Hi, I'd like you to design our crop-spraying drone: a hexacopter with a 30 L tank. It's for spraying contractors and farm co-ops who work small, steep or wet fields where a tractor can't go. We expect to build about 200 a year. It's a mid-priced machine. Buyers will compare prices, but they'll pay for something that can be mended in the yard.

It has to lift 30 kg of liquid, fly for 15 minutes empty, and spray out a full tank on one charge. I want at least 4 L/min and an even swath of 4.5 m or more from 2.5 m above the crop. It must take the quarter-turn 110 degree flat-fan tips that our customers already stock. The filling mouth should be at least 90 mm wide with its strainer in. With batteries but no liquid it may weigh 35 kg at most, so that two people can lift it. In work it may measure 3.2 m across the blade tips. For the van it must fold to 1.55 m wide and 0.9 m high, standing on its own feet. Folding it and changing the batteries must both go without tools.

It will stand on slopes of up to 15 degrees with a full tank, and it will sometimes land hard. It lives in rain, dust and spray chemicals, gets washed down, and its nozzles will brush against leaves. It must hold its height over the crop, notice an empty tank and send the pilot a picture. A bent arm should be replaceable in the customer's yard with ordinary hand tools.

**Design reasoning**

**What the machine has to lift**

I allow 28 kg for the machine with batteries, so it takes off at 58 kg. Each rotor then carries 58 x 9.81 / 6 = 95 N in hover. For gusts and quick climbs I want a little over twice that, so the peak is 216 N per rotor. That peak sizes the arms and their roots. For a hard landing I take 3 g on the tank and the batteries, and for a nozzle caught in leaves 20 N at its tip.

**Propellers, span and fold settle each other**

Large propellers save power, but they need long arms. I choose 34 inch (864 mm) propellers on a 990 mm radius. Neighbouring rotors are also 990 mm apart, so 126 mm stays free between tips, and the span is 2 x (990 + 432) = 2,844 mm. Ideal hover power is T^1.5 / sqrt(2 x 1.225 x 0.586) = 770 W per rotor, or 4.6 kW for six. At about 63 % overall efficiency the packs give 7.3 kW. Propellers of 30 inch would need 13 % more. With 40 inch propellers and the same tip gap the span grows to 3.3 m, which is over the limit.

The fold is harder. From pivot to end cover an arm measures 787 mm, and its axis is only 595 mm above the ground, so it can't hang straight down. Folded flat by 100 degrees, the end covers stand 786 mm from the centre. That makes the machine 1.57 m across its corners, just over the limit. A few degrees more would bring it inside, but each tube then nears the next hinge. So I lean the hinge pin 55 degrees from level. The arm then sweeps sideways and down round the tank. After 100 degrees the rotor's axis lies 599 mm from the centre and 188 mm up. The motor adds about 107 mm, so the folded machine is about 1.41 m across, and its nozzles stay about 48 mm off the ground. The blades fold first, and a strap on each tube holds them.

**Arm and root**

At the pivot the peak moment is 216 N x 0.72 m = 156 N m. The tube is 7075-T6, 45 x 1.2 mm. The pivot pin passes through it and keys it. If the tube alone carried the moment at those holes, the stress would be 156 N m / 1,480 mm3 = 105 MPa, or about 315 MPa with a threefold peak at the hole's edge. The alloy yields near 500 MPa. A 2 mm carbon tube would weigh about the same and be half as stiff again, but it costs more, and the aluminium arm bends only about 4 mm in a loaded hover.

The tube is clamped in a slit socket, which turns between two lugs on an 8 mm stainless steel pin. Lift presses the socket's heel onto the floor of its cradle, so the spring plunger doesn't carry flight loads. The plunger drops into a hole at 0 and at 100 degrees. Because the pin leans, 128 N m of the peak acts across it. With the heel's reaction, the worse lug takes about 2.3 kN, which is about 76 MPa of shear in the pin where its end is tapped M5. Friction washers, pressed by disc springs, brake the arm as it is let down.

Hinge block, socket and motor mount are each constant sections with local cuts. At 1,200 of each a year I have bars extruded in 6061, saw them, and mill the bores, lugs, faces and slits.

**Two plates instead of one**

One thick plate would take the arm moments in bending. Two 3 mm plates, 78 mm apart, take them as push and pull. At the block's screws the moment is 216 x 0.79 = 171 N m. Over 81 mm between the plates' middles that is 2.1 kN, or 350 N for each of six M4 screws, and 29 MPa on the edge of a hole. Phenolic laminate crushes only at about 150 MPa edgewise, so it bears that. It routes cleanly without tooling, weighs about half as much as aluminium and insulates under the live distribution board. Side walls and bulkheads are bedded in sealant between the plates, and the hatch closes on a foam gasket, so the main electronics sit in a bay that is shut but for two drain holes.

**Motors and current**

A loaded hover takes 7.3 kW / 6 = 1.22 kW per motor. At 3,000 rpm that is 3.9 N m at most, against a rating of 4.5 and a peak of 9. A gearbox would add wear and noise for nothing, so each bought stator and magnet set drives its propeller directly. I turn the carrier and bell around them. Two sealed 6001 bearings carry the shaft. The controller sits in a finned tunnel in the motor mount, under the rotor's wash.

Two six-cell packs in series give 45.6 V and 32 Ah, or 1,460 Wh. Hover draws 160 A; in parallel it would draw 320 A and need twice the copper. Each arm has its own 80 A fuse, screwed to two posts that are soldered into the distribution board under the controller deck, so that a short in one arm is cut off there. There is no main fuse, because it would stop all six motors at once. A short ahead of the arm fuses therefore isn't cut off; how to guard the battery leads and the board against one has to be worked out before release.

**Tank, spray and feet**

The tank is rotomoulded in HDPE, which suits 200 hollow bodies a year. It narrows like a funnel to a sump, so that the last liquid reaches the outlet. A moulded ledge on each flank lies on a rail between the skid legs, and its bolts enter blind pockets, so no fixing opens into the liquid. The batteries lie above it in a folded tray, and go in from the tail.

Six 0.8 mm orifices at 0.4 MPa pass 3.02 mm2 x 28.3 m/s x 0.9 = 4.6 L/min. The pump is rated for up to 8 L/min and up to 0.5 MPa, but its 60 W don't give both at once. A tankful lasts 6.5 minutes. Drop rods put the tips 225 mm below the arms' axes. Clear hoses run outside the arms, where a blockage shows. The power leads run inside the tubes, with a coil of slack for the fold.

The skids are bent 22 mm tube, 659 mm apart and flat over about 526 mm. Even if the centre of mass were as high as the arms, the machine would tip only at atan(263 / 595) = 24 degrees. Gussets tie the leg sockets to the upper plate, so a sideways landing loads both plates.

**Building and mending it**

The tank comes first, then skids, rails and pump plate. The lower plate goes on with its electronics, then walls and upper plate. The arms are built complete, pinned in and wired, and the system is tested with water. Hatch, batteries and propellers come last. A nozzle rod is changed with two screws and one push-in hose joint.

**Check against the brief**

- 30 L and 30 kg: met on thrust, about 2.2 times the loaded weight at peak on fresh packs, even at the higher mass below. I estimate 34 L to the mouth; to be tested.
- 15 minutes empty: at 2.9 kW this takes 725 Wh of 1,460. Met by calculation, to be flown.
- Full tank on one charge: 6.5 minutes at full hover power takes 0.8 kWh, or 0.9 at the higher mass, of 1.46. Met by calculation.
- Flow: 4.6 L/min calculated; pump output and hose losses to be tested.
- Swath: I expect about 5 m from 2.5 m up, but rotor wash decides it. To be tested.
- Flat-fan tips: met, the bought nozzle has a quarter-turn cap and a 110 degree tip. Mouth: met, 102 mm inside the basket's rim, where 90 is asked.
- Mass: 28 kg as specified. My sum of the parts comes nearer 31 kg, so it must be weighed; both are below 35 kg.
- Span: met, 2.84 m of 3.2 m. Folded: met, about 1.41 m wide of 1.55 m, and 780 mm high of 900 mm.
- Folding and battery change without tools: met, with pull knobs, straps and hand plugs.
- 15 degree slope: met against tipping; the skids' grip on wet ground is to be tested. 3 g landing: met by calculation for rails (about 150 MPa, yield near 240), tray lip (about 50 MPa, yield at least 160) and posts (under 70 N on each M4 screw); tank ledges, tee clamps, skids, legs and plates to be tested.
- Leaves: met for rod and socket, about 21 MPa at the rod's slot, far below the alloy's 240 MPa yield; the bonded joints are to be tested.
- Rain, dust, chemicals and washing: to be tested. The bay's floor has two open drain holes. A jet from below can enter there, so they need baffles, which aren't in the model yet.
- Height, empty tank and picture: radar, level sensor and camera are fitted and wired. Holding height over a crop, the empty signal and the picture's range are to be tested.
- Arm change in the yard: met by calculation. A finished power plug measures 10.5 x 21 mm, so 23.5 mm across its corners. It can't pass an M20 gland, and a new arm would then need a soldering iron. So each gland is an M32 with 25 mm clear, and its slit insert closes round the three leads. The seal and an arm change with hand tools only are to be tested.
- Price: not costed; parts and labour at 200 a year must be added up before release.

Other weak spots remain. Full power on all six rotors draws about 540 A and is allowed for 10 seconds only. The packs have no protection board, so the flight controller must bring the machine home in time. Pulling a battery plug is the only way to isolate it, and whoever does that reaches in between the tail rotors. A safe way to do that is missed. Before release the machine needs a lock, set from outside the rotors, that keeps all six motors from starting whatever the flight controller sends; how to make sure that it can't stop them in flight has to be worked out and tested. The model has no such lock.

design.py (build123d, millimetres) builds the pieces and their assembly, and ends with product, the parts list, where each made piece names the folder of its shop programs. Its other words: bodies: what moves as one, the first standing still; joins: how the copies of a body hold; joints: a tree, each at 0 in the pose drawn; stops: copies that meet at the end of a range; cables: drawn only; order: each copy with the way it comes from, and how far; show: about six seconds of the product at work; carries: the load of its use; yearly: how many are made in a year; spec: the ratings, loads, sizes and flows of such a product; drives: what moves each axis; tools: tool points with their payload; balances: it walks, flies, swims or balances; tolerances: datums, sizes and fits that matter, by piece. Part 1 of 4:

FILE: design.py
"""Six-rotor 30 L crop sprayer: plate frame, folding arms, funnel tank between two skids.

The side arms lie along x, the nose points to +y. Arm parts have x outward and z = 0 on the tube's axis.
"""
from math import atan, atan2, cos, degrees, dist, hypot, pi, radians, sin, sqrt, tan

from build123d import *


# ---- Layout
HEIGHT = 780
ARM_Z = 595
ROTOR_R = 990
ARM_ANGLES = range(0, 360, 60)
SIDE_ANGLES = range(30, 390, 60)
BLADE_POSE = (20, 150, 15, 160, 25, 155)  # each propeller's angle from x

# ---- Centre frame
APOTHEM, CORNER_R = 216, 229
PLATE_T, PANEL_T, BAY_H = 3, 2, 78  # thicknesses
FLOOR_Z = ARM_Z - BAY_H / 2
ROOF_Z = ARM_Z + BAY_H / 2
BELLY_Z = FLOOR_Z - PLATE_T
TOP_Z = ROOF_Z + PLATE_T
LOBE_R = 33
WALL_AT, WALL_L = 187, 128
TAB_AT, TAB_W, TAB_H, TAB_RELIEF = 40, 20, 2.8, 3
SLOT_L, SLOT_W = 21.5, 2.4
WALL_HOLE_D, WALL_GROMMET_BORE = 8, 2.5
BULKHEAD_AT, GLAND_THREAD, GLAND_PITCH, GLAND_HOLE = 176.5, 32, 1.5, 32.5  # wide enough for a finished XT90 plug
ARM_LEADS = ((4.5, 2.8, -1.2), (4.5, -2.8, -1.2), (2.5, 0, 3.3))  # plus, minus and throttle: diameter, and place in the gland
DRAINS = [(-160, 0), (160, 0)]
OPENING, HATCH = 100, 118  # apothems
GASKET_T, GASKET_FITTED, HATCH_STOP_D = 3, 2, 8
SPACER_D, SPACER_AT = 8, 109
POST_X, POST_Y, POST_SLEEVE_D = 134, 95, 10
TRAY_W, TRAY_L, TRAY_T, TRAY_STOP, TRAY_LIP = 284, 218, 1.5, 20, 5  # its length between the front stop and the rear lip
TRAY_Z = BELLY_Z - BAY_H
BATTERY, BATTERY_PAD = (118, 215, 65), (114, 210, 1)
BATTERY_Z = TRAY_Z + BATTERY_PAD[2]
BATTERY_PITCH, PACKS_W = BATTERY[0] + POST_SLEEVE_D, 2 * BATTERY[0] + POST_SLEEVE_D  # straps draw the packs to the middle posts, 6 clear of the outer ones
STRAP_W, STRAP_T, STRAP_Y = 25, 1.5, 55
GROMMETS = ((0, -165, 30, 25), (-43, 162, 16, 13))  # tail and nose: place, hole and bore
M3_CLEAR, M4_CLEAR, M4_CLOSE = 3.4, 4.5, 4.3
PITCH = {3: 0.5, 4: 0.7, 5: 0.8, 6: 1, 8: 1.25}
PLATE_TAP, UNIT_TAP, EDGE_BREAK = 8.5, 8.5, 0.4

# ---- Folding joint; x = 0 at the pivot, y along its pin, and the arm folds toward -z
PIVOT_R, PIVOT_D = 270, 8
ROLL, FOLD = 55, 100  # the pin leans, so that the arms fold sideways and down round the tank, clear of the ground
BLOCK_IN, BLOCK_W, BLOCK_GAP, BLOCK_FLOOR = -92, 68, 56, 4
CRADLE_RS = (15, 12)  # the tighter corner leaves room for the lock's quadrant
LUG_R, LUG_ROOT_R, PAD_END = 12, 8.5, -48
BLOCK_PADS = {1: (-17, 22), -1: (-1.5, 35)}  # upper and lower: middle and width
PAD_SCREW_XS, PAD_SCREW_EDGE = (-86, -70, -54), 5.5
TUBE_D, TUBE_WALL, TUBE_L = 45, 1.2, 818
TUBE_SEAT = TUBE_D + 0.1  # bored, so that the tube slides in
SOCKET_IN, SOCKET_OUT, SOCKET_W, SOCKET_BOSS = -48, 37, 53.6, 20
SOCKET_D, SOCKET_ROOT_R, SOCKET_EAR_TOP, SOCKET_SCREW_AT = 52, 2, 32, 28  # the root's ring carries the arm's whole moment
HEEL_Z, HEEL_W, HEEL_FLANK = -25.5, 18, (8, 6)  # the flank's run and rise
CHEEK_Z = HEEL_Z + max(CRADLE_RS)  # above it the cheeks are flat, for the friction washers
TUBE_R = PIVOT_R + SOCKET_IN
RING_D, SLIT = 49, 2
EAR_TOP, EAR_W, EAR_SCREW_AT = 30.5, 20, 26.5  # clamp ears of the motor mount, and their width on the root socket too
EAR_SCREWS, EAR_NOTCH = (-34, 26), 40
CROSS_HOLE = 8.1
LOCK_X, LOCK_D, LOCK_STROKE, LOCK_THREAD, LOCK_PITCH = -28, 6, 6, 10, 1
LOCK_HOLE = 6.1  # its play lets the heel seat before the pin bears
QUADRANT_R, QUADRANT_T, QUADRANT_END, QUADRANT_FOOT, QUADRANT_ROOT_R = 34, 4, 12, 13, 5.5
KNOB_NOTCH = (220, 13)  # corner of the lower plate's notch for the lock's knob
PIN_PLAY, PIN_HEAD_D, PIN_HEAD_H, PIN_L, PIN_SCREW, PIN_TAP = 0.04, 13, 2.5, 69, 5, 12
BRAKE_D, BRAKE_T, PIN_WASHER = 20, (BLOCK_GAP - SOCKET_W) / 2, (5.3, 15, 2)  # friction washers, and DIN 7349 M5
PIVOT_SPRING, PIVOT_SPRINGS_FITTED = (20, 0.8, 1.4), 1.8  # diameter, thickness and free height; two nested give 1500 N
CLIP_R, CLIP_Z = 380, -30
BLADE_STRAP_R, BLADE_STRAP_W, BLADE_STRAP_ROLL = 720, 20, 3

# ---- Motor mount; x = 0 on the rotor's axis
MOUNT_IN, MOUNT_OUT = -58, 54
DECK_Z, DECK_T, DECK_W, WING_L = 48, 4, 70, 74
NECK_W, TUNNEL_W, TUNNEL_Z, TUNNEL_R = 40, 36, 24.5, 1
FIN_ZS, FIN_T, FIN_W = (27, 33, 39), 1.8, 48
JAW_SCREWS, JAW_NOTCH = (-48, 45), 72
KEY_X, KEY_BOSS, KEY_HOLE = JAW_SCREWS[0], 8, 4.1  # an M4 screw reaches through the tube's wall and sets the rotor upright
RIB_Y, RIB_W, RIB_Z, RIB_TAP = 14, 6, -27, 5
PILOT_D, PILOT_H, PILOT_PLAY, MOTOR_PCD = 34, 1.5, 0.1, 84
PHASE_D, PHASE_PITCH, PHASE_HOLE, PHASE_BORE, PHASE_X = 4.5, 4.7, 9, 5, -45.5  # three 12 AWG wires in an oval grommet
ESC, ESC_X, ESC_SCREW_X = (80, 35, 17), 8, 34
ESC_SCREWS = [(ESC_X + x, 0) for x in (-ESC_SCREW_X, ESC_SCREW_X)]
COVER_SCREW_Y, COVER_SCREW_Z, COVER_TAP = 17, 21, 7
COVER_T, DOME_Z, DOME_L, DOME_W, DOME_H, DOME_R, DOME_WALL, DOME_DRAFT = 2.5, 16, 52, 26, 13, 7, 2, 8
PLUG_T, PLUG_SQUEEZE = 5, 0.5

# ---- Motor; heights from the carrier's foot
CAN_D, CAN_WALL, CAN_L = 113, 2, 37  # the wall carries the magnets' flux
FOOT_D, DISH_D, DISH_RIM, DISH_H = 94, 108, 5, 7.5
CARRIER_WINDOW = (21.5, 50, 11, 4)  # inner radius, outer radius, spoke, count
SHOULDER_D, STATOR_Z, POST_D, POST_H, LIP_D = 40, 19, 36, 45, 25
BEARING_BORE, BEARING_D, BEARING_W = 12, 28, 8  # 6001
STATOR_D, STATOR_H, AIR_GAP, MAGNET_H = 103, 16, 0.5, 18
BELL_Z = POST_H + 1
BELL_H, BELL_RIM, BELL_FLAT_D, BELL_SKIRT, BELL_SKIRT_D = 8, 2.5, 42, 6, 104
BELL_WINDOW, BELL_TURN, WINDOW_R = (23, 50, 8, 6), 30, 4.5  # the blade nuts lie in two of the windows
BOSS_D, BOSS_H = 20, 7  # seats the shaft and centres the hub
SEAT_D, SEAT_PRESS, HEAD_D, HEAD_H = 13, 0.03, 16, 2.5
BEARING_ZS, BEARING_PRESS = (4, POST_H - BEARING_W), 0.02
JOURNAL_D = BEARING_BORE - 0.01  # slides through the inner rings
LIP_Z, LIP_L = BEARING_ZS[0] + BEARING_W, BEARING_ZS[1] - BEARING_ZS[0] - BEARING_W
DISTANCE_BORE, DISTANCE_D, DISTANCE_FLANGE = 12.1, 16, (24, 2)  # the spacer between the inner rings
SHAFT_SHORT, SHAFT_SCREW, SHAFT_TAP, END_WASHER = 0.5, 6, 11, (6.4, 17, 3)  # the shaft ends inside its lower ring; DIN 7349 M6
GLUE = 0.05

# ---- Propeller, 34 x 11 inch
PROP_D, PROP_PITCH = 864, 279
HUB_Z = DECK_Z + BELL_Z + BELL_H
BLADE_X, ROOT_R, ROOT_T, ROOT_L, BLADE_BORE, BLADE_SHIM = 30, 15, 9.4, 24, 8, 0.5
HUB_BASE, HUB_PLATE_T, HUB_END_R, HUB_BLOCK = 6, 2, 13, (28, 38)
BLADE_SPRING, SPRING_FITTED = (16, 0.6, 1.05), 0.8  # DIN 2093 B 16; two in series give 320 N
BLADE_THREAD, BLADE_WASHER = 11, (6.4, 12, 1.6)
HUB_CAP_D, HUB_CAP_H, HUB_CAP_R, HUB_CAP_SEAT, HUB_CAP_SINK = 42, 8, 6, 5, 8.5
HUB_H = HUB_BASE + ROOT_T + 2 * BLADE_SHIM
HUB_SCREWS = [(x, y) for x in (-9, 9) for y in (-12, 12)]
BLADE_SWING = 92.9
BLADE_STATIONS = (  # distance from the pivot, chord, thickness, share of the pitch angle
    (20, 29, 8.4, 0), (38, 36, 8.4, 0.28), (60, 56, 8, 0.72), (90, 74, 7.4, 1), (135, 76, 6.4, 1), (200, 66, 5.2, 1),
    (270, 55, 4.1, 1), (330, 45, 3.2, 1), (372, 38, 2.5, 1), (392, 31, 2, 1), (PROP_D / 2 - BLADE_X, 20, 1.4, 1))

# ---- Drop rods and nozzles
ROD_D, ROD_WALL, ROD_L, ROD_TOP = 18, 1, 120, -30
ROD_SLOT_Z, ROD_SLOT_L, ROD_SLOT_W = -68, 30, 8
CUP_D, CUP_RIM, CUP_CONE, CUP_NECK_D, CUP_H, CUP_BORE, CUP_SEAT, CUP_SINK_D = 38, 6, 20, 22, 25, 14, 12, 6.5
NOZZLE_Z, NOZZLE_L = ROD_TOP - ROD_L, 75
ORIFICE_D = 0.8
UNION_X, UNION_Z, UNION_L = -85, -78, 40

# ---- Landing gear
LEG_D, LEG_WALL, LEG_BEND = 22, 1.5, 70
LEG_X, LEG_Y, SPLAY, RAKE = 174, 120, 16, 24
SKID_H = (BELLY_Z - LEG_D / 2) / cos(radians(SPLAY))
SKID_X = LEG_X + SKID_H * sin(radians(SPLAY))
SKID_Y = LEG_Y + SKID_H * tan(radians(RAKE))
LEG_L = SKID_H / cos(radians(RAKE))
LEG_WAY = Vector(sin(radians(SPLAY)), tan(radians(RAKE)), -cos(radians(SPLAY))).normalized()
LEG_TILT = degrees(atan2(hypot(LEG_WAY.X, LEG_WAY.Y), -LEG_WAY.Z))
LEG_SIDE, LEG_PLAY = 28, 0.1
LEG_SEAT, LEG_BOLT_AT, LEG_MOUTH = 9, 30, 42  # along the leg from the lower plate
LEG_FLANGE_W, LEG_SHOULDER, LEG_CORNERS = 56, 10, (6, 9)
LEG_SCREWS, LEG_TAP = [(x, y) for x in (-7, 7) for y in (-21, 21)], 18
GUSSET_T, GUSSET_FOOT, GUSSET_TOE, GUSSET_TOP, GUSSET_RIB, GUSSET_HEAD = 8, 8, 5, 12, 6, 24
TEE_AT, TEE_REACH, TEE_PLAY = 308, 40, 0.3
TEE_COLLAR, TEE_SLEEVE, TEE_WEB, TEE_BOSS = (28, 28), (25, 26), 17, 0.3
TEE_SEAT = TEE_COLLAR[0] / 2 + TEE_BOSS
RAIL_D, RAIL_WALL, RAIL_L = 18, 1.5, 496
TEE_X = SKID_X - TEE_AT * sin(radians(SPLAY))
TEE_Y = SKID_Y - TEE_AT * tan(radians(RAKE))
TEE_Z = LEG_D / 2 + TEE_AT * cos(radians(SPLAY))
RAIL_X = TEE_X - TEE_REACH * cos(radians(SPLAY))
RAIL_Z = TEE_Z - TEE_REACH * sin(radians(SPLAY))
TANK_BOLT_Y, BRIDGE_BOLT_YS = 100, (188, 210)
SLEEVE_D, SLEEVE_WALL, SLEEVE_HOLE = 6, 0.8, 6.1

# ---- Tank; z = 0 level with the rails. A section is half width, half length, corner and height
INSERT_D, INSERT_L, INSERT_TAP, INSERT_NOSE = 10, 15, 13, 4
TANK_WALL = 3
FLANK_SLOPE, FLANK_CLEAR, WAIST_Z, BELT_Z, CROWN_Z = 40, 1, -2, 44, 172
FLANK_X = RAIL_X - (RAIL_D / 2 + FLANK_CLEAR) / cos(radians(FLANK_SLOPE))
WAIST = (FLANK_X + WAIST_Z * tan(radians(FLANK_SLOPE)), 208, 70, WAIST_Z)
BELT = (FLANK_X + BELT_Z * tan(radians(FLANK_SLOPE)), 226, 75, BELT_Z)
SEAT_X, SEAT_Z, LEDGE_X, LEDGE_Y, LEDGE_R, LEDGE_ROOT_R = RAIL_X - RAIL_D / 2, -16, RAIL_X + 12, 104, 7, 4  # a ledge on each flank lies on its rail
CROWN = (160, 160, 55, CROWN_Z)
FUNNEL = (WAIST, (184, 194, 70, -32), (163, 168, 68, -68), (108, 108, 60, -114), (64, 64, 44, -146), (40, 40, 35, -168), (31, 31, 29, -182))
BELT_FILLET, CROWN_FILLET, NECK_FILLET = 24, 16, 6
SUMP_D, SUMP_Z, SUMP_FILLET, OUTLET_D = 70, -198, 7, 28
SPIGOT_D, SPIGOT_PITCH, SPIGOT_BORE, SPIGOT_L, SPIGOT_FLANGE = 33, 2, 24, 13, (42, 2)
BEAD_YS, BEAD_R, BEAD_DEPTH = (-80, 0, 80), 30, 6
FILLER_D, FILLER_Y, FILLER_Z, FILLER_TILT, FILLER_L = 110, 219, 147, 35, 122
NECK_D, NECK_HOLE, COLLAR_D, COLLAR_H, COLLAR_PITCH = 132, 114, 120, 16, 3
FILLER_WAY = Vector(0, sin(radians(FILLER_TILT)), cos(radians(FILLER_TILT)))
FILLER = Plane((0, FILLER_Y, FILLER_Z), x_dir=(1, 0, 0), z_dir=FILLER_WAY)
SENSOR_D, SENSOR_HOLE, SENSOR_Z = 7, 10, -184
BASKET_RIM, SEAL_CORD, SEAL_ROOM = 113.4, 2.5, 2
ELBOW_DROP, OUTLET_CAP_D, OUTLET_CAP_L = 27, 38, 10

# ---- Pump, plumbing and electronics
BRIDGE_T, BRIDGE_SLOT, WASHER_T = 2.5, 6.5, 0.8
BRIDGE = ((148, 210), (192, 166), (217, 166), (217, 218), (188, 218), (178, 269), (92, 269), (62, 236))  # its right half
BRIDGE_Z = RAIL_Z - RAIL_D / 2 - BRIDGE_T
PUMP_AT, PUMP_DROP, PUMP_TAP = (-140, 243), 35, 11
PUMP_SCREWS = [(x, y) for x in (-27, 27) for y in (-17, 17)]
RADAR_AT, RADAR_SCREW_X = (130, 243), 25
MANIFOLD_Y, MANIFOLD_SCREW_X, MANIFOLD_PORTS = 138, 20, (-13, 0, 13)
METER_Y, METER_SCREWS = 184, ((-10, -9), (10, -9))
HOSE_Z = BELLY_Z - 13
CAMERA_Y, CAMERA_SCREW_X = 206, 15
MODULE_X, MODULE_Y = 52, 110
POWER_MODULE, RADIO, RADAR, CAMERA = (54, 36, 15), (60, 44, 15), (70, 46, 18), (42, 24, 32)  # the first two lie low enough for the glands' caps to be unscrewed
BOARD, BOARD_R = (130, 120, 3), 6
BOARD_LIFT, DECK_LIFT, DECK_STUD, PAD_T = 8, 30, 6, 3
BOARD_Z = FLOOR_Z + BOARD_LIFT
BOARD_TOP = BOARD_Z + BOARD[2]
BOARD_HOLES = [(x, y) for x in (-38, 38) for y in (-19, 19)]
ARM_SOCKETS = ((54, 0), (54, 38), (-54, 38), (-54, 0), (-54, -38), (54, -38))
AUX_SOCKETS = ((-24, 44), (24, 44))
FUSE, FUSES = (41, 12, 15), [(x, y) for x in (-23, 23) for y in (-29.5, 0, 29.5)]  # one for each arm, between the standoffs
FUSE_PITCH, FUSE_HOLE = 30, 5.2  # its two posts
MAIN_PADS, MAIN_HOLE = ((13, -46), (-13, -46)), 10
XT90, XT30 = (10.5, 21, 16, 10.9, 4.8), (5.2, 10.2, 8, 5, 2.2)  # width, length, height, pin pitch, pin hole
FC_DECK = (88, 62)
FC = (62, 46, 18)
FC_Z = BOARD_TOP + DECK_LIFT + PANEL_T + PAD_T
LEAD_D, LEAD_Z, LUG_L = 11, BOARD_TOP + 24, 32  # 25 mm2 battery leads in the frame
MAST_X, MAST_D, MAST_WALL, MAST_L, MAST_LIFT = 150, 8, 2, 130, 5
MAST_FLANGE, MAST_BOSS, MAST_STUD, MAST_RELIEF, MAST_HOLE = (24, 3), (12, 17), (8, 9), (6.2, 2), 8.4  # diameter and length
PUCK_D = 58
BRACKET_T, BRACKET_W, BRACKET_TAIL, BRACKET_KNEE, BRACKET_OUT, AERIAL_OUT, AERIAL_HOLE = 1.5, 14, 7, 15, 21, 14, 6.5
AERIAL_L = 90
LEAD_PLUG, LEAD_PITCH, LEAD_PLUG_AT, LEAD_PLUG_DROOP = (18, 36, 50), 17, (37, -226, 417), 25  # thickness, width and length
BALANCE_PLUG, BALANCE_PLUG_AT, BALANCE_PLUG_LEAN = (20, 6, 14), (11, -210, 394), 27

UP, DOWN = (Align.CENTER, Align.CENTER, Align.MIN), (Align.CENTER, Align.CENTER, Align.MAX)
FLIP = Rot(180, 0, 0)


# ---- Features that many pieces share
def polar(radius, angle):
    return radius * cos(radians(angle)), radius * sin(radians(angle))


def turned(x, y, angle):
    """The point (x, y) turned about the origin."""
    (a, b), (c, d) = polar(x, angle), polar(y, angle + 90)
    return a + c, b + d


def facing(origin, way):
    """A place whose z axis points the given way."""
    return Plane(origin, z_dir=way).location


def drill(diameter, depth):
    """A hole down from each current location."""
    Cylinder(diameter / 2, depth, align=DOWN, mode=Mode.SUBTRACT)


def lead_in(diameter, size=EDGE_BREAK):
    """A 45 degree chamfer in the mouth of a hole at each current location."""
    Cone(diameter / 2, diameter / 2 + size, size, align=DOWN, mode=Mode.SUBTRACT)


def core_depth(size, depth):
    return depth + 2 * PITCH[size]


def tap(size, depth):
    """A blind tapped hole with its core hole, down from each current location."""
    drill(size, depth)
    drill(size - PITCH[size], core_depth(size, depth))


def half_section(*points):
    """The section of a round piece through (radius, z) points."""
    with BuildSketch(Plane.XZ) as section:
        with BuildLine():
            Polyline(*points, close=True)
        make_face()
    return section.sketch


def vent_windows(inner, outer, spoke, count, turn=0):
    """The windows between the spokes of a motor's end plate."""
    with BuildSketch() as windows:
        Circle(outer)
        Circle(inner, mode=Mode.SUBTRACT)
        with PolarLocations(outer / 2 + 2, count, start_angle=turn):
            Rectangle(outer, spoke, mode=Mode.SUBTRACT)
        fillet(windows.vertices(), WINDOW_R)
    return windows.sketch


def leg_places():
    """Each leg socket under the lower plate, with x along its leg's lean."""
    return [Location((sx * LEG_X, sy * LEG_Y), degrees(atan2(sy * LEG_WAY.Y, sx * LEG_WAY.X))) for sx, sy in ((1, 1), (1, -1), (-1, -1), (-1, 1))]


def gusset_places():
    """Each gusset stands on the two screws of a leg socket that lie most nearly across the machine; its x runs from the inner to the outer."""
    x, y = LEG_SCREWS[-1]
    return [place * Location((-x, hand * y), degrees(atan2(-hand * y, x))) for place, hand in zip(leg_places(), (1, -1, 1, -1))]


PAD_SCREWS = {side: [(x, middle + edge * (width / 2 - PAD_SCREW_EDGE)) for x in PAD_SCREW_XS for edge in (-1, 1)] for side, (middle, width) in BLOCK_PADS.items()}
ROOF_HOLES, FLOOR_HOLES = ([turned(PIVOT_R + x, y, angle) for angle in ARM_ANGLES for x, y in PAD_SCREWS[side]] for side in (1, -1))
SPACERS = [polar(SPACER_AT, angle) for angle in SIDE_ANGLES]
POSTS = [(x, y) for x in (-POST_X, 0, POST_X) for y in (-POST_Y, POST_Y)]
LEG_HOLES = [tuple((place * Pos(x, y)).position)[:2] for place in leg_places() for x, y in LEG_SCREWS]
GUSSET_SPAN, GUSSET_TOP_X = 2 * hypot(*LEG_SCREWS[-1]), GUSSET_TOE + GUSSET_TOP / 2
GUSSET_FEET, GUSSET_HOLES = ([tuple((place * Pos(x, 0)).position)[:2] for place in gusset_places() for x in xs] for xs in ((0, GUSSET_SPAN), (GUSSET_TOP_X,)))
FREE_LEG_HOLES = [hole for hole in LEG_HOLES if all(dist(hole, foot) > 1 for foot in GUSSET_FEET)]
MANIFOLD_HOLES = [(x, MANIFOLD_Y) for x in (-MANIFOLD_SCREW_X, MANIFOLD_SCREW_X)]
METER_HOLES = [(x, METER_Y + y) for x, y in METER_SCREWS]
CAMERA_HOLES = [(x, CAMERA_Y) for x in (-CAMERA_SCREW_X, CAMERA_SCREW_X)]


def frame_outline():
    """The hexagon of both plates, its corners cut off at the hinge blocks."""
    half = (APOTHEM / cos(radians(30)) - CORNER_R) * tan(radians(60))
    with BuildSketch() as outline:
        Polygon(*[turned(CORNER_R, y, angle) for angle in ARM_ANGLES for y in (-half, half)], align=None)
    return outline.sketch


def wall_slots(angles=ARM_ANGLES):
    """The slots for the bulkhead of each arm, and for the side wall next to it."""
    with BuildSketch() as slots:
        for turn, apothem in ((0, BULKHEAD_AT), (SIDE_ANGLES[0], WALL_AT)):
            with Locations(*[Rot(0, 0, angle + turn) for angle in angles]), Locations((apothem, -TAB_AT), (apothem, TAB_AT)):
                SlotOverall(SLOT_L, SLOT_W, rotation=90)
    return slots.sketch


def roof_opening():
    with BuildSketch() as opening:
        RegularPolygon(OPENING, 6, major_radius=False)
        fillet(opening.vertices(), 12)
    return opening.sketch


def hatch_outline():
    with BuildSketch() as outline:
        RegularPolygon(HATCH, 6, major_radius=False)
        fillet(outline.vertices(), 20)
    return outline.sketch


def make_lower_plate():
    with BuildPart() as plate:
        with BuildSketch() as outline:
            add(frame_outline())
            with PolarLocations(0, 6), Locations(KNOB_NOTCH):
                Rectangle(20, 45, align=Align.MIN, mode=Mode.SUBTRACT)
            with Locations(*leg_places()):
                Circle(LOBE_R)
            fillet(outline.vertices(), 3.5)
            add(wall_slots(), mode=Mode.SUBTRACT)
        extrude(amount=PLATE_T)
        with Locations(*FLOOR_HOLES, *SPACERS, *POSTS, *LEG_HOLES):
            Hole(M4_CLOSE / 2)
        with Locations(*BOARD_HOLES, *MANIFOLD_HOLES, *METER_HOLES, *CAMERA_HOLES, *DRAINS):
            Hole(M3_CLEAR / 2)
        for x, y, hole, _ in GROMMETS:
            with Locations((x, y)):
                Hole(hole / 2)
    return plate.part


def make_upper_plate():
    with BuildPart() as plate:
        with BuildSketch() as outline:
            add(frame_outline())
            fillet(outline.vertices(), 6)
            add(wall_slots(), mode=Mode.SUBTRACT)
        extrude(amount=PLATE_T)
        extrude(roof_opening(), PLATE_T, mode=Mode.SUBTRACT)
        with Locations(*ROOF_HOLES, *SPACERS, *GUSSET_HOLES):
            Hole(M4_CLOSE / 2)
        with Locations((-MAST_X, 0), (MAST_X, 0)):
            Hole(MAST_HOLE / 2)
    return plate.part


def make_hatch():
    with BuildPart() as hatch:
        extrude(hatch_outline(), PLATE_T)
        with Locations(*SPACERS):
            Hole(M4_CLEAR / 2)
    return hatch.part


def make_hatch_gasket():
    """Closed-cell sponge at its free thickness. The hatch squeezes it by a third, down onto six stops."""
    with BuildPart() as gasket:
        extrude(hatch_outline(), GASKET_T)
        extrude(roof_opening(), GASKET_T, mode=Mode.SUBTRACT)
        with Locations(*SPACERS):
            Hole(HATCH_STOP_D / 2)
    return gasket.part


WALL_RELIEFS = [(s * TAB_AT + e * TAB_W / 2, v * BAY_H / 2) for s in (-1, 1) for e in (-1, 1) for v in (-1, 1)]


def wall_outline():
    with BuildSketch() as outline:
        Rectangle(WALL_L, BAY_H)
        with GridLocations(2 * TAB_AT, 0, 2, 1):
            Rectangle(TAB_W, BAY_H + 2 * TAB_H)
    return outline.sketch


def make_side_wall():
    with BuildPart() as wall:
        extrude(wall_outline(), PANEL_T)
        with Locations(*WALL_RELIEFS):
            Hole(TAB_RELIEF / 2)
        Hole(WALL_HOLE_D / 2)
    return wall.part


def make_bulkhead():
    """Shuts the bay behind a hinge block, and carries the gland for the arm's leads."""
    with BuildPart() as bulkhead:
        extrude(wall_outline(), PANEL_T)
        with Locations(*WALL_RELIEFS):
            Hole(TAB_RELIEF / 2)
        Hole(GLAND_HOLE / 2)
    return bulkhead.part


def tray_openings():
    with BuildSketch() as openings:
        with GridLocations(BATTERY_PITCH, 2 * STRAP_Y, 2, 2):
            RectangleRounded(BATTERY[0] - 36, 2 * STRAP_Y - 34, 12)
        with GridLocations(PACKS_W + STRAP_T, 2 * STRAP_Y, 2, 2):
            SlotOverall(STRAP_W + 6, STRAP_T + 1.5, rotation=90)
        with Locations(*POSTS):
            Circle(M4_CLEAR / 2)
    return openings.sketch


def make_battery_tray():
    """The packs go in over the rear lip, meet the front stop and drop between the two."""
    inner, outer = TRAY_L / 2, TRAY_L / 2 + TRAY_T
    with BuildPart() as tray:
        with BuildSketch(Plane.YZ) as side:
            Polygon((-outer, -TRAY_T), (outer, -TRAY_T), (outer, TRAY_STOP), (inner, TRAY_STOP), (inner, 0), (-inner, 0), (-inner, TRAY_LIP), (-outer, TRAY_LIP), align=None)
            for bend, radius in zip(side.vertices().group_by(Axis.Y), (2 * TRAY_T, TRAY_T)):
                fillet(bend, radius)
        extrude(amount=TRAY_W / 2, both=True)
        fillet(tray.edges().filter_by(Axis.Y).filter_by_position(Axis.Z, TRAY_LIP, TRAY_STOP), 2 * TRAY_T)
        extrude(tray_openings(), TRAY_T, dir=(0, 0, -1), mode=Mode.SUBTRACT)
    return tray.part


def make_controller_deck():
    with BuildPart() as deck:
        with BuildSketch():
            RectangleRounded(*FC_DECK, 6)
        extrude(amount=PANEL_T)
        with Locations(*BOARD_HOLES):
            Hole(M3_CLEAR / 2)
    return deck.part


def make_spacer():
    with BuildPart() as spacer:
        Cylinder(SPACER_D / 2, BAY_H, align=UP)
        chamfer(spacer.edges().filter_by(GeomType.CIRCLE), EDGE_BREAK)
        with Locations(Pos(0, 0, BAY_H), Rot(180, 0, 0)):
            tap(4, PLATE_TAP)
    return spacer.part


# ---- Folding joint
LEVEL = Rot(ROLL, 0, 0)  # the plates' axes, seen from the joint
PAD_TAPS = [LEVEL * facing((x, y, side * BAY_H / 2), (0, 0, side)) for side, screws in PAD_SCREWS.items() for x, y in screws]
TUBE_CROSS = Rot(-ROLL, 0, 0) * facing((-SOCKET_IN, TUBE_D / 2, 0), (0, 1, 0))  # the pivot pin keys the tube
TUBE_KEY = facing((ROTOR_R + KEY_X - TUBE_R, -TUBE_D / 2, 0), (0, -1, 0))  # and the tube keys the motor mount
LOCK_HOLES = [(x, SOCKET_W / 2, z) for x, z in (turned(LOCK_X, 0, angle) for angle in (0, FOLD))]  # for the open and the folded arm


def block_section(stock=0):
    """The section of the hinge block, in y and z: a leaning cradle, with a pad for each plate. stock: extruded on floor and cheeks, to be milled off."""
    def trough(width, bottom, top, wall):
        with BuildSketch() as shape:
            with Locations((0, bottom)):
                Rectangle(width, top - bottom, align=(Align.CENTER, Align.MIN))
            for side, radius in zip((-1, 1), CRADLE_RS):
                fillet(shape.vertices().sort_by_distance((side * width / 2, bottom, 0))[0], radius + wall)
        return shape.sketch

    with BuildSketch() as section:
        add(trough(BLOCK_W, HEEL_Z - BLOCK_FLOOR, LUG_R, BLOCK_FLOOR))
        for side, (middle, width) in BLOCK_PADS.items():
            with Locations(Rot(0, 0, ROLL) * Pos(middle, side * (BAY_H / 2 - 10))):
                RectangleRounded(width, 20, 1)
        add(trough(BLOCK_GAP, HEEL_Z, BAY_H, 0), mode=Mode.SUBTRACT)
        with Locations((0, HEEL_Z + stock)):
            Rectangle(HEEL_W, BLOCK_FLOOR, align=(Align.CENTER, Align.MAX))
        with Locations((0, CHEEK_Z)), GridLocations(BLOCK_GAP + BLOCK_FLOOR - 2 * stock, 0, 2, 1):
            Rectangle(BLOCK_FLOOR, LUG_R - CHEEK_Z, align=(Align.CENTER, Align.MIN))
    return section.sketch


def stop_point(z):
    """A point of the face that the folded socket's heel rib meets, in x and z."""
    return (HEEL_Z - z * cos(radians(FOLD))) / sin(radians(FOLD)), z


def block_profile():
    """What stays of the block, in x and z: the cradle ends at the stop face, the cheeks run on as two lugs."""
    far = BAY_H / 2 + LUG_R
    with BuildSketch() as profile:
        Polygon((BLOCK_IN, -far), stop_point(-far), stop_point(-LUG_R), (0, -LUG_R), (0, LUG_R), (PAD_END, LUG_R), (PAD_END, far), (BLOCK_IN, far), align=None)
        fillet(profile.vertices().filter_by(lambda corner: abs(corner.Y) < far - 1 and corner.X < -1), LUG_ROOT_R)
        Circle(LUG_R)
    return profile.sketch


def make_hinge_block():
    with BuildPart() as block:
        extrude(Plane.YZ.offset(BLOCK_IN) * block_section(), LUG_R - BLOCK_IN)
        extrude(Plane.XZ * block_profile(), BAY_H, both=True, mode=Mode.INTERSECT)
        with Locations(*[(PAD_END, side * (BLOCK_W + BAY_H) / 2, 0) for side in (-1, 1)]):
            Box(BAY_H, BAY_H, BAY_H, align=(Align.MIN, Align.CENTER, Align.CENTER), mode=Mode.SUBTRACT)
        with Locations(facing((0, BLOCK_W / 2, 0), (0, 1, 0))):
            drill(PIVOT_D, BLOCK_W)
            lead_in(PIVOT_D, 0.3)
        with Locations(facing((LOCK_X, BLOCK_W / 2, 0), (0, 1, 0))):
            drill(LOCK_THREAD, BLOCK_W / 2)  # M10 x 1
        with Locations(*PAD_TAPS):
            tap(4, PLATE_TAP)
    return block.part


def socket_section(stock=0):
    """The section of the root socket, in y and z: a ring with clamp ears, two bosses, a heel and the quadrant's web. stock: extruded, to be cut off."""
    run, rise = HEEL_FLANK
    flank = [(HEEL_W / 2 - stock * run / rise, HEEL_Z - stock), (HEEL_W / 2 + run, HEEL_Z + rise)]
    with BuildSketch() as section:
        Circle(SOCKET_D / 2)
        RectangleRounded(SOCKET_W, SOCKET_BOSS, 0.5)
        with Locations((SOCKET_W / 2 + stock, SOCKET_BOSS / 2)):
            Rectangle(QUADRANT_T + stock, SOCKET_BOSS / 2 + QUADRANT_R + stock, align=Align.MAX)
        fillet(section.vertices().filter_by(lambda corner: abs(corner.X) < SOCKET_D / 2 and abs(corner.Y) < SOCKET_BOSS / 2 + 1), SOCKET_ROOT_R)
        with Locations((0, HEEL_Z - stock)):
            Rectangle(HEEL_W, SOCKET_BOSS, align=(Align.CENTER, Align.MAX), mode=Mode.SUBTRACT)
        Polygon(*flank, *[(-y, z) for y, z in flank[::-1]], align=None)
        RectangleRounded(EAR_W, SOCKET_EAR_TOP, 1, align=(Align.CENTER, Align.MIN))
        Circle((TUBE_SEAT - stock) / 2, mode=Mode.SUBTRACT)
    return section.sketch


def quadrant_profile():
    """What stays of the lock's side of the socket, in x and z: the boss, and the quadrant on which the plunger rides from one hole to the other."""
    with BuildSketch() as profile:
        Circle(QUADRANT_R)
        with Locations((QUADRANT_END, 0)):
            Rectangle(2 * QUADRANT_R, 2 * QUADRANT_R, align=Align.MAX, mode=Mode.INTERSECT)
        Rectangle(-3 * SOCKET_IN, 2 * QUADRANT_FOOT)
        fillet(profile.vertices().filter_by(lambda corner: corner.Y < 0 and abs(corner.X) < QUADRANT_R), QUADRANT_ROOT_R)
    return profile.sketch


def ear_gap(middle, length, ring=RING_D):
    """The gap milled between the two screws of a clamp."""
    with BuildSketch() as gap:
        with Locations((middle, ring / 2 + 0.3)):
            RectangleRounded(length, 24, 5.5, align=(Align.CENTER, Align.MIN))
    return gap.sketch


def make_root_socket():
    with BuildPart() as socket:
        extrude(Plane.YZ.offset(SOCKET_IN) * socket_section(), SOCKET_OUT - SOCKET_IN)
        with Locations(facing((SOCKET_OUT, 0, 0), (1, 0, 0))):
            lead_in(TUBE_SEAT)
        with BuildSketch(Plane.XZ.offset(-SOCKET_W / 2)):
            with Locations((SOCKET_IN, 0)):
                Rectangle(SOCKET_OUT - SOCKET_IN, 2 * QUADRANT_R, align=(Align.MIN, Align.MAX))
            add(quadrant_profile(), mode=Mode.SUBTRACT)
        extrude(amount=QUADRANT_T, mode=Mode.SUBTRACT)
        with Locations((SOCKET_IN, 0, 0)):
            Box(SOCKET_OUT - SOCKET_IN, SLIT, SOCKET_EAR_TOP, align=(Align.MIN, Align.CENTER, Align.MIN), mode=Mode.SUBTRACT)
        extrude(Plane.XZ * ear_gap(sum(EAR_SCREWS) / 2, EAR_NOTCH, SOCKET_D), EAR_W, both=True, mode=Mode.SUBTRACT)
        with Locations(facing((0, SOCKET_W / 2, 0), (0, 1, 0))):
            drill(PIVOT_D, SOCKET_W)
        with Locations(*[facing(hole, (0, 1, 0)) for hole in LOCK_HOLES]):
            drill(LOCK_HOLE, 2 * QUADRANT_T)
        with Locations(*[facing((x, EAR_W / 2, SOCKET_SCREW_AT), (0, 1, 0)) for x in EAR_SCREWS]):
            drill(M4_CLEAR, EAR_W / 2)
            drill(4, EAR_W)
    return socket.part


def make_pivot_pin():
    with BuildPart() as pin:
        Cylinder(PIN_HEAD_D / 2, PIN_HEAD_H, align=DOWN)
        Cylinder((PIVOT_D - PIN_PLAY) / 2, PIN_L, align=UP)
        ends = pin.edges().filter_by(GeomType.CIRCLE).group_by(Axis.Z)
        chamfer(ends[0] + ends[-1], 0.4)
        with Locations((0, 0, PIN_L)):
            tap(PIN_SCREW, PIN_TAP)
    return pin.part


def make_arm_tube():
    with BuildPart() as tube:
        with BuildSketch(Plane.YZ):
            Circle(TUBE_D / 2)
            Circle(TUBE_D / 2 - TUBE_WALL, mode=Mode.SUBTRACT)
        extrude(amount=TUBE_L)
        with Locations(TUBE_CROSS):
            drill(CROSS_HOLE, TUBE_D)
        with Locations(TUBE_KEY):
            drill(KEY_HOLE, 2 * TUBE_WALL)
    return tube.part


def make_tube_bush():
    """Guards the leads where they bend over the tube's end as the arm folds."""
    shank, bore = TUBE_D / 2 - TUBE_WALL + PLUG_SQUEEZE, TUBE_D / 2 - 3
    with BuildPart() as bush:
        revolve(half_section((bore, -7), (shank - 1, -7), (shank, -5), (shank, 0), (TUBE_D / 2, 0), (TUBE_D / 2, 1.5), (bore + 1, 1.5), (bore, 0.5)))
    return bush.part


def make_blade_strap():
    """Rolled on the tube for flight. For transport it is undone and wrapped round both folded blades, which stops the rotor turning."""
    outside = TUBE_D / 2 + BLADE_STRAP_ROLL
    with BuildPart() as strap:
        with BuildSketch(Plane.YZ):
            Circle(outside)
            with Locations((0, -outside)):
                Rectangle(12, 1, align=Align.MIN)
            Circle(TUBE_D / 2, mode=Mode.SUBTRACT)
        extrude(amount=BLADE_STRAP_W / 2, both=True)
    return strap.part


# ---- Motor mount
def tunnel_section(squeeze=0):
    """The room for the motor controller, in y and z."""
    with BuildSketch() as section:
        with Locations((0, (TUNNEL_Z + DECK_Z - DECK_T) / 2)):
            RectangleRounded(TUNNEL_W + 2 * squeeze, DECK_Z - DECK_T - TUNNEL_Z + 2 * squeeze, TUNNEL_R + squeeze)
    return section.sketch


def mount_section(stock=0):
    """The section of the motor mount, in y and z: ring with a clamp jaw and a key boss, finned tunnel and deck. stock: extruded, to be bored out."""
    with BuildSketch() as section:
        Circle(RING_D / 2)
        Rectangle(NECK_W, DECK_Z, align=(Align.CENTER, Align.MIN))
        with Locations((0, DECK_Z - DECK_T / 2)):
            Rectangle(DECK_W, DECK_T)
        with Locations(*[(0, z) for z in FIN_ZS]):
            Rectangle(FIN_W, FIN_T)
        RectangleRounded(EAR_TOP, EAR_W, 1, align=(Align.MIN, Align.CENTER))
        RectangleRounded(EAR_TOP, KEY_BOSS, 1, align=(Align.MAX, Align.CENTER))
        with Locations((-RIB_Y, RIB_Z), (RIB_Y, RIB_Z)):
            Rectangle(RIB_W, -RIB_Z, align=(Align.CENTER, Align.MIN))
        Circle((TUBE_SEAT - stock) / 2, mode=Mode.SUBTRACT)
        add(tunnel_section(), mode=Mode.SUBTRACT)
    return section.sketch


def phase_slot(width):
    """An oval across the arm, round the three phase wires."""
    with BuildSketch() as slot:
        SlotCenterToCenter(2 * PHASE_PITCH, width, rotation=90)
    return slot.sketch


def deck_cuts():
    """The four corners cut from the deck, which leave two wings for the motor's screws."""
    with BuildSketch() as cuts:
        with GridLocations(WING_L + 40, NECK_W + 32, 2, 2):
            RectangleRounded(40, 32, 6)
    return cuts.sketch


MOTOR_SCREWS = [polar(MOTOR_PCD / 2, angle) for angle in range(45, 360, 90)]
MOUNT_KEY = facing((KEY_X, -EAR_TOP, 0), (0, -1, 0))


def make_motor_mount():
    with BuildPart() as mount:
        extrude(Plane.YZ.offset(MOUNT_IN) * mount_section(), MOUNT_OUT - MOUNT_IN)
        with Locations(facing((MOUNT_IN, 0, 0), (-1, 0, 0))):
            lead_in(TUBE_SEAT)
        with Locations((MOUNT_IN, 0, 0)):
            Box(MOUNT_OUT - MOUNT_IN, EAR_TOP, SLIT, align=(Align.MIN, Align.MIN, Align.CENTER), mode=Mode.SUBTRACT)
        extrude(Plane.XY.offset(DECK_Z - DECK_T) * deck_cuts(), DECK_T, mode=Mode.SUBTRACT)
        for turn in (0, 180):
            extrude(Rot(0, 0, turn) * ear_gap(0, JAW_NOTCH), EAR_W / 2, both=True, mode=Mode.SUBTRACT)  # a driver reaches the motor's screws through it
        with Locations((0, 0, DECK_Z)):
            drill(PILOT_D, DECK_T)
            with Locations(*MOTOR_SCREWS):
                drill(M4_CLEAR, DECK_T)
            with Locations(*ESC_SCREWS):
                drill(M3_CLEAR, DECK_T)
        extrude(Pos(PHASE_X, 0, DECK_Z - DECK_T) * phase_slot(PHASE_HOLE), DECK_T, mode=Mode.SUBTRACT)
        with Locations(MOUNT_KEY):
            drill(4, EAR_TOP)
        with Locations(*[facing((x, EAR_SCREW_AT, -EAR_W / 2), (0, 0, -1)) for x in JAW_SCREWS]):
            drill(M4_CLEAR, EAR_W / 2)
            drill(4, EAR_W)
        with Locations(*[facing((0, y, RIB_Z), (0, 0, -1)) for y in (-RIB_Y, RIB_Y)]):
            tap(3, RIB_TAP)
        with Locations(*[facing((MOUNT_OUT, y, COVER_SCREW_Z), (1, 0, 0)) for y in (-COVER_SCREW_Y, COVER_SCREW_Y)]):
            tap(3, COVER_TAP)
    return mount.part


def lamp_dome(wall=0):
    """The dome of the lamp cover, or with a wall the room in it, where the leads turn from the tube into the controller."""
    with BuildPart() as dome:
        with BuildSketch():
            with Locations((0, DOME_Z)):
                SlotOverall(DOME_L - 2 * wall, DOME_W - 2 * wall, rotation=90)
        extrude(amount=DOME_H - wall, taper=DOME_DRAFT)
        fillet(dome.edges().group_by(Axis.Z)[-1], DOME_R - wall)
    return dome.part


def make_lamp_cover():
    with BuildPart() as cover:
        with BuildSketch() as flange:
            Circle(RING_D / 2)
            Rectangle(NECK_W, DECK_Z, align=(Align.CENTER, Align.MIN))
            fillet(flange.vertices().group_by(Axis.Y)[-1], 3)
        extrude(amount=COVER_T)
        add(lamp_dome())
        add(lamp_dome(DOME_WALL), mode=Mode.SUBTRACT)
        with Locations((-COVER_SCREW_Y, COVER_SCREW_Z), (COVER_SCREW_Y, COVER_SCREW_Z)):
            Hole(M3_CLEAR / 2)
    return cover.part


def make_phase_grommet():
    with BuildPart() as grommet:
        extrude(phase_slot(PHASE_HOLE), DECK_T)
        extrude(Plane.XY.offset(DECK_T) * phase_slot(PHASE_HOLE + 3), 1.5)
        extrude(phase_slot(PHASE_HOLE + 1.4), -1.5, taper=40)  # barb
        extrude(phase_slot(PHASE_BORE), 2 * DECK_T, both=True, mode=Mode.SUBTRACT)
    return grommet.part


def make_tunnel_plug():
    with BuildPart() as plug:
        extrude(tunnel_section(PLUG_SQUEEZE), PLUG_T)
    return plug.part


# ---- Motor: a 36-slot, 42-pole outrunner
def make_stator_carrier():
    pilot, post = PILOT_D / 2 - PILOT_PLAY / 2, (POST_D - GLUE) / 2
    with BuildPart() as carrier:
        revolve(half_section(
            (0, -PILOT_H), (pilot - EDGE_BREAK, -PILOT_H), (pilot, EDGE_BREAK - PILOT_H), (pilot, 0), (FOOT_D / 2, 0), (DISH_D / 2, DISH_RIM), (DISH_D / 2, DISH_H),
            (SHOULDER_D / 2, DISH_H), (SHOULDER_D / 2, STATOR_Z), (post, STATOR_Z), (post, POST_H - EDGE_BREAK), (post - EDGE_BREAK, POST_H), (0, POST_H)))
        Hole(LIP_D / 2)
        for mouth, depth in ((Pos(0, 0, POST_H), BEARING_W), (Pos(0, 0, -PILOT_H) * FLIP, PILOT_H + BEARING_ZS[0] + BEARING_W)):
            with Locations(mouth):
                drill(BEARING_D - BEARING_PRESS, depth)
                lead_in(BEARING_D - BEARING_PRESS)
        extrude(vent_windows(*CARRIER_WINDOW, turn=45), DISH_H, dir=(0, 0, 1), mode=Mode.SUBTRACT)
        with Locations(*MOTOR_SCREWS):
            Hole(4 / 2)
    return carrier.part


def make_rotor_bell():
    skirt, boss, top = (CAN_D - GLUE) / 2 - CAN_WALL, (BOSS_D - PILOT_PLAY) / 2, BELL_H + BOSS_H
    with BuildPart() as bell:
        revolve(half_section(
            (SEAT_D / 2, 0), (BELL_SKIRT_D / 2, 0), (BELL_SKIRT_D / 2, -BELL_SKIRT), (skirt - EDGE_BREAK, -BELL_SKIRT), (skirt, EDGE_BREAK - BELL_SKIRT),
            (skirt, 0), (CAN_D / 2, 0), (CAN_D / 2, BELL_RIM), (BELL_FLAT_D / 2, BELL_H),
            (boss, BELL_H), (boss, top - EDGE_BREAK), (boss - EDGE_BREAK, top), (SEAT_D / 2, top)))
        extrude(vent_windows(*BELL_WINDOW, turn=BELL_TURN), BELL_H, dir=(0, 0, 1), mode=Mode.SUBTRACT)
        with Locations(*HUB_SCREWS):
            Hole(4 / 2)
    return bell.part


def make_rotor_yoke():
    with BuildPart() as yoke:
        Cylinder(CAN_D / 2, CAN_L, align=DOWN)
        Hole(CAN_D / 2 - CAN_WALL)
    return yoke.part


SHAFT_END, SHAFT_TOP = BEARING_ZS[0] + SHAFT_SHORT - BELL_Z, BELL_H + BOSS_H + HEAD_H
SHAFT_STEPS = [  # diameter and height, from the tail to the head: two bearings, then the press seat for the bell
    (JOURNAL_D - 2 * EDGE_BREAK, SHAFT_END), (JOURNAL_D, SHAFT_END + EDGE_BREAK), (JOURNAL_D, 0.2), (SEAT_D + SEAT_PRESS, 1.2), (SEAT_D + SEAT_PRESS, SHAFT_TOP - HEAD_H),
    (HEAD_D, SHAFT_TOP - HEAD_H), (HEAD_D, SHAFT_TOP)]


def make_rotor_shaft():
    with BuildPart() as shaft:
        revolve(half_section((0, SHAFT_END), *[(d / 2, z) for d, z in SHAFT_STEPS], (0, SHAFT_TOP)))
        chamfer(shaft.edges().sort_by(Axis.Z)[-1], EDGE_BREAK)
        with Locations(Pos(0, 0, SHAFT_END) * FLIP):
            tap(SHAFT_SCREW, SHAFT_TAP)
    return shaft.part


def make_bearing_spacer():
    """As long as the carrier's lips are apart, so that the shaft's screw clamps both inner rings and loads no ball. Its flange keeps it on the axis until the shaft is in."""
    with BuildPart() as spacer:
        Cylinder(DISTANCE_D / 2, LIP_L)
        Cylinder(DISTANCE_FLANGE[0] / 2, DISTANCE_FLANGE[1])
        Hole(DISTANCE_BORE / 2)
        with Locations(Pos(0, 0, LIP_L / 2), FLIP * Pos(0, 0, LIP_L / 2)):
            lead_in(DISTANCE_BORE)
    return spacer.part


def make_stator():
    with BuildPart() as stator:
        with BuildSketch():
            Circle(STATOR_D / 2)
            with PolarLocations(STATOR_D / 2, 36):
                Rectangle(8, 2, mode=Mode.SUBTRACT)
            add(vent_windows(POST_D / 2 + 4, 34, 6, 6), mode=Mode.SUBTRACT)
            Circle(POST_D / 2, mode=Mode.SUBTRACT)
        extrude(amount=STATOR_H)
        with BuildSketch(Plane.XZ):
            with Locations((43, STATOR_H / 2)):
                RectangleRounded(12, STATOR_H + 10, 3)  # windings
        revolve()
    return stator.part


def make_magnet_ring():
    outer, inner = (CAN_D - GLUE) / 2 - CAN_WALL, STATOR_D / 2 + AIR_GAP
    with BuildPart() as ring:
        with BuildSketch():
            Circle(outer)
            Circle(inner, mode=Mode.SUBTRACT)
            with PolarLocations(inner, 42):
                Rectangle(3, 1, mode=Mode.SUBTRACT)
        extrude(amount=MAGNET_H / 2, both=True)
    return ring.part


def make_bearing_outer():
    with BuildPart() as ring:
        Cylinder(BEARING_D / 2, BEARING_W, align=UP)
        Hole(17.7 / 2)
        with Locations(Pos(0, 0, BEARING_W), Rot(180, 0, 0)):
            drill(24, 0.3)
    return ring.part


# ---- Propeller
def hub_outline():
    with BuildSketch() as outline:
        length, width = HUB_BLOCK
        Rectangle(length, width)
        Polygon((-BLADE_X, -HUB_END_R), (-length / 2, -width / 2), (length / 2, -width / 2), (BLADE_X, -HUB_END_R),
                (BLADE_X, HUB_END_R), (length / 2, width / 2), (-length / 2, width / 2), (-BLADE_X, HUB_END_R), align=None)
        with Locations((-BLADE_X, 0), (BLADE_X, 0)):
            Circle(HUB_END_R)
    return outline.sketch


def make_propeller_hub():
    with BuildPart() as hub:
        extrude(hub_outline(), HUB_BASE)
        Box(*HUB_BLOCK, HUB_H, align=UP)
        Hole(BOSS_D / 2)
        with Locations(FLIP):
            lead_in(BOSS_D)
        with Locations(*HUB_SCREWS):
            Hole(M4_CLOSE / 2)
        with Locations((-BLADE_X, 0), (BLADE_X, 0)):
            Hole(BLADE_BORE / 2)
    return hub.part


def make_hub_plate():
    with BuildPart() as plate:
        extrude(hub_outline(), HUB_PLATE_T)
        with Locations(*HUB_SCREWS):
            Hole(M4_CLEAR / 2)
        with Locations((-BLADE_X, 0), (BLADE_X, 0)):
            Hole(BLADE_BORE / 2)
    return plate.part


def make_hub_cap():
    with BuildPart() as cap:
        Cylinder(HUB_CAP_D / 2, HUB_CAP_H, align=UP)
        fillet(cap.edges().sort_by(Axis.Z)[-1], HUB_CAP_R)
        with Locations((0, 0, HUB_CAP_H)), Locations(*HUB_SCREWS):
            drill(M4_CLEAR, HUB_CAP_H)
            drill(HUB_CAP_SINK, HUB_CAP_H - HUB_CAP_SEAT)
    return cap.part

def aerofoil(x, chord, thickness, share):
    """A blade's section at x, its leading edge toward +y, set at the angle that the pitch gives there."""
    angle = share * degrees(atan(PROP_PITCH / (2 * pi * (x + BLADE_X))))
    nose, camber = chord * (0.5 - 0.13 * share), 0.035 * chord * share
    along = [(1 - cos(pi * k / 8)) / 2 for k in range(9)]
    with BuildSketch(Plane.YZ.offset(x)) as section:
        with BuildLine():
            for side in (-1, 1):
                half = [thickness * sqrt(t * (1 - t)) * (1 + 0.9 * share * (0.4 - t)) for t in along]
                Spline([turned(nose - chord * t, 4 * camber * t * (1 - t) + side * h, angle) for t, h in zip(along, half)])
        make_face()
    return section.sketch


def make_blade_ccw():
    with BuildPart() as blade:
        loft([aerofoil(*station) for station in BLADE_STATIONS])
        with BuildSketch():
            Circle(ROOT_R)
            Rectangle(ROOT_L, 2 * ROOT_R, align=(Align.MIN, Align.CENTER))
        extrude(amount=ROOT_T / 2, both=True)
        Hole(BLADE_BORE / 2 + 0.05)
    return blade.part


def make_blade_cw():
    with BuildPart() as blade:
        add(mirror(make_blade_ccw(), Plane.XZ, mode=Mode.PRIVATE))
    return blade.part


BLADE_SHOULDER = HUB_H + HUB_PLATE_T + 2 * SPRING_FITTED


def make_blade_bolt():
    """Its shoulder fits the reamed holes of hub plate and hub, so that the blade's pull is taken in double shear."""
    shoulder = (BLADE_BORE - PIN_PLAY) / 2
    with BuildPart() as bolt:
        revolve(half_section((0, 3), (6, 3), (6.5, 2.5), (6.5, 0), (shoulder, 0), (shoulder, -BLADE_SHOULDER), (3, -BLADE_SHOULDER),
                             (3, -BLADE_SHOULDER - BLADE_THREAD), (0, -BLADE_SHOULDER - BLADE_THREAD)))
        with BuildSketch(Plane.XY.offset(3)):
            RegularPolygon(2, 6, major_radius=False)
        extrude(amount=-2.5, mode=Mode.SUBTRACT)
    return bolt.part


# ---- Drop rods and nozzles
def make_rod_socket():
    with BuildPart() as cup:
        revolve(half_section((0, 0), (CUP_D / 2, 0), (CUP_D / 2, -CUP_RIM), (CUP_NECK_D / 2, -CUP_CONE), (CUP_NECK_D / 2, -CUP_H), (0, -CUP_H)))
        with Locations(facing((0, 0, -CUP_H), (0, 0, -1))):
            drill(ROD_D + 2 * GLUE, CUP_H + ROD_TOP - RIB_Z)
            lead_in(ROD_D + 2 * GLUE)
            drill(CUP_BORE, CUP_H)
        with Locations(*[facing((0, y, -CUP_H), (0, 0, -1)) for y in (-RIB_Y, RIB_Y)]):
            drill(M3_CLEAR, CUP_H)
            drill(CUP_SINK_D, CUP_H - CUP_SEAT)
    return cup.part


def rod_slot():
    """The way in for the hose, in y and z."""
    with BuildSketch() as slot:
        with Locations((0, ROD_SLOT_Z)):
            SlotOverall(ROD_SLOT_L, ROD_SLOT_W, rotation=90)
    return slot.sketch


def make_drop_rod():
    with BuildPart() as rod:
        Cylinder(ROD_D / 2, ROD_L, align=DOWN)
        Hole(ROD_D / 2 - ROD_WALL)
        extrude(Plane.YZ * rod_slot(), -ROD_D, mode=Mode.SUBTRACT)
    return rod.part


def make_nozzle_body():
    """Push-in inlet on top, diaphragm drip stop at the side, bayonet spigot below."""
    spigot = ROD_D / 2 - ROD_WALL - GLUE
    with BuildPart() as body:
        revolve(half_section((3, 12), (spigot, 12), (spigot, 0), (13, 0), (13, -7), (10, -9), (10, -40), (7.5, -40), (7.5, -52), (2, -52), (2, -2), (3, -2)))
        with Locations(facing((-6, 0, -28), (-1, 0, 0))):
            Cylinder(8, 10, align=UP)
        with Locations(facing((-15, 0, -28), (-1, 0, 0))):
            Cylinder(13, 16, align=UP)
        with Locations(facing((-31, 0, -28), (-1, 0, 0))):
            Cone(11, 6, 8, align=UP)
    return body.part


def make_nozzle_cap():
    with BuildPart() as cap:
        revolve(half_section((7.5, -40), (11, -40), (12.5, -44), (12.5, -58), (8, -66), (4.5, -66), (4.5, -55), (7.5, -55)))
        with Locations((0, -14, -51), (0, 14, -51)):
            Box(4, 7, 14)
    return cap.part


def make_nozzle_tip():
    with BuildPart() as tip:
        revolve(half_section((2, -52), (7.5, -52), (7.5, -55), (4.5, -55), (4.5, 3 - NOZZLE_L), (3, -NOZZLE_L),
                             (ORIFICE_D / 2, -NOZZLE_L), (ORIFICE_D / 2, 4 - NOZZLE_L), (2, 6 - NOZZLE_L)))
        with BuildSketch(Plane.YZ):
            Polygon((0, 2.5 - NOZZLE_L), (-1.2, -NOZZLE_L), (1.2, -NOZZLE_L), align=None)
        extrude(amount=5, both=True, mode=Mode.SUBTRACT)
    return tip.part


def make_hose_union():
    end = UNION_L / 2
    with BuildPart() as union:
        revolve(half_section((4, -end), (6, -end), (6, 2 - end), (7, 3 - end), (7, -4), (6, -2), (6, 2), (6.5, 4), (6.5, end - 3), (5.5, end - 2), (5.5, end),
                             (3, end), (3, 3), (2, 3), (2, -3), (4, -3)))
    return union.part


def make_hose_clip():
    """A strap that is pulled tight round the tube; its catch is left off"""
    with BuildPart() as clip:
        with BuildSketch(Plane.YZ):
            Circle(TUBE_D / 2 + 1.2)
            with Locations((0, CLIP_Z + 1.5)):
                SlotOverall(15, 12, rotation=90)
            Circle(TUBE_D / 2, mode=Mode.SUBTRACT)
            with Locations((0, CLIP_Z)):
                Circle(4.4, mode=Mode.SUBTRACT)
        extrude(amount=3, both=True)
    return clip.part


# ---- Landing gear
def leg_point(along, side=1):
    """A point on a leg's axis, so far from the lower plate, in the skid's own plane."""
    return Vector(0, side * (LEG_Y + along * sin(radians(RAKE))), SKID_H - along * cos(radians(RAKE)))


def leg_across(side=1):
    """Square to a leg, in the skid's plane: the way of the tee clamp's bolt."""
    return Vector(0, side * cos(radians(RAKE)), sin(radians(RAKE)))


def socket_across(side=1):
    """Level and square to a leg, as seen from the skid's plane: the way of the leg socket's bolt."""
    return Vector(LEG_WAY.Y, -side * LEG_WAY.X, 0).normalized().rotate(Axis.Y, SPLAY)


TEE_ALONG = (SKID_H - TEE_AT) / cos(radians(RAKE))


def make_skid():
    with BuildPart() as skid:
        with BuildLine() as path:
            FilletPolyline(leg_point(LEG_SEAT, -1), leg_point(LEG_L, -1), leg_point(LEG_L), leg_point(LEG_SEAT), radius=LEG_BEND)
        with BuildSketch(Plane(leg_point(LEG_SEAT, -1), z_dir=leg_point(1, -1) - leg_point(0, -1))):
            Circle(LEG_D / 2)
            Circle(LEG_D / 2 - LEG_WALL, mode=Mode.SUBTRACT)
        sweep(path=path.wire())
        for side in (-1, 1):
            with Locations(facing(leg_point(LEG_BOLT_AT, side), socket_across(side)), facing(leg_point(TEE_ALONG, side), leg_across(side))):
                Cylinder(M4_CLOSE / 2, 2 * LEG_D, mode=Mode.SUBTRACT)
    return skid.part


LEG_SEAT_FACE = Plane.XY.rotated((0, LEG_TILT, 0))  # the lower plate, seen from the leg socket, whose z runs up the leg


def leg_socket_sections():
    """The flange and the sleeve, square to the leg."""
    return [RectangleRounded(LEG_SIDE, width, corner, mode=Mode.PRIVATE) for width, corner in zip((LEG_FLANGE_W, LEG_SIDE), LEG_CORNERS)]


def make_leg_socket():
    flange, sleeve = leg_socket_sections()
    with BuildPart() as socket:
        extrude(Plane.XY.offset(-LEG_SHOULDER) * flange, LEG_MOUTH)
        extrude(Plane.XY.offset(-LEG_MOUTH) * sleeve, LEG_MOUTH)
        split(bisect_by=LEG_SEAT_FACE, keep=Keep.BOTTOM)
        with Locations(facing((0, 0, -LEG_MOUTH), (0, 0, -1))):
            drill(LEG_D + LEG_PLAY, LEG_MOUTH - LEG_SEAT)
            lead_in(LEG_D + LEG_PLAY)
        with Locations(facing((0, LEG_SIDE / 2, -LEG_BOLT_AT), (0, 1, 0))):
            drill(M4_CLOSE, LEG_SIDE)
        with Locations(LEG_SEAT_FACE), Locations(*LEG_SCREWS):
            drill(4, LEG_TAP)
    return socket.part


def gusset_profile():
    """The gusset in x and z: a foot, and a web with a window."""
    heel, crown = (GUSSET_SPAN - GUSSET_TOE, GUSSET_FOOT), (GUSSET_TOE + GUSSET_TOP, BAY_H)
    with BuildSketch() as window:
        Polygon((GUSSET_TOE, GUSSET_FOOT), heel, crown, (GUSSET_TOE, BAY_H), align=None)
        offset(amount=-GUSSET_RIB)
        Rectangle(2 * GUSSET_SPAN, 2 * (BAY_H - GUSSET_HEAD), mode=Mode.INTERSECT)
        fillet(window.vertices(), 2.5)
    with BuildSketch() as profile:
        Polygon((-GUSSET_TOE, 0), (GUSSET_SPAN + GUSSET_TOE, 0), (GUSSET_SPAN + GUSSET_TOE, GUSSET_FOOT), heel, crown,
                (GUSSET_TOE, BAY_H), (GUSSET_TOE, GUSSET_FOOT), (-GUSSET_TOE, GUSSET_FOOT), align=None)
        fillet(profile.vertices(), 1)
        add(window.sketch, mode=Mode.SUBTRACT)
    return profile.sketch
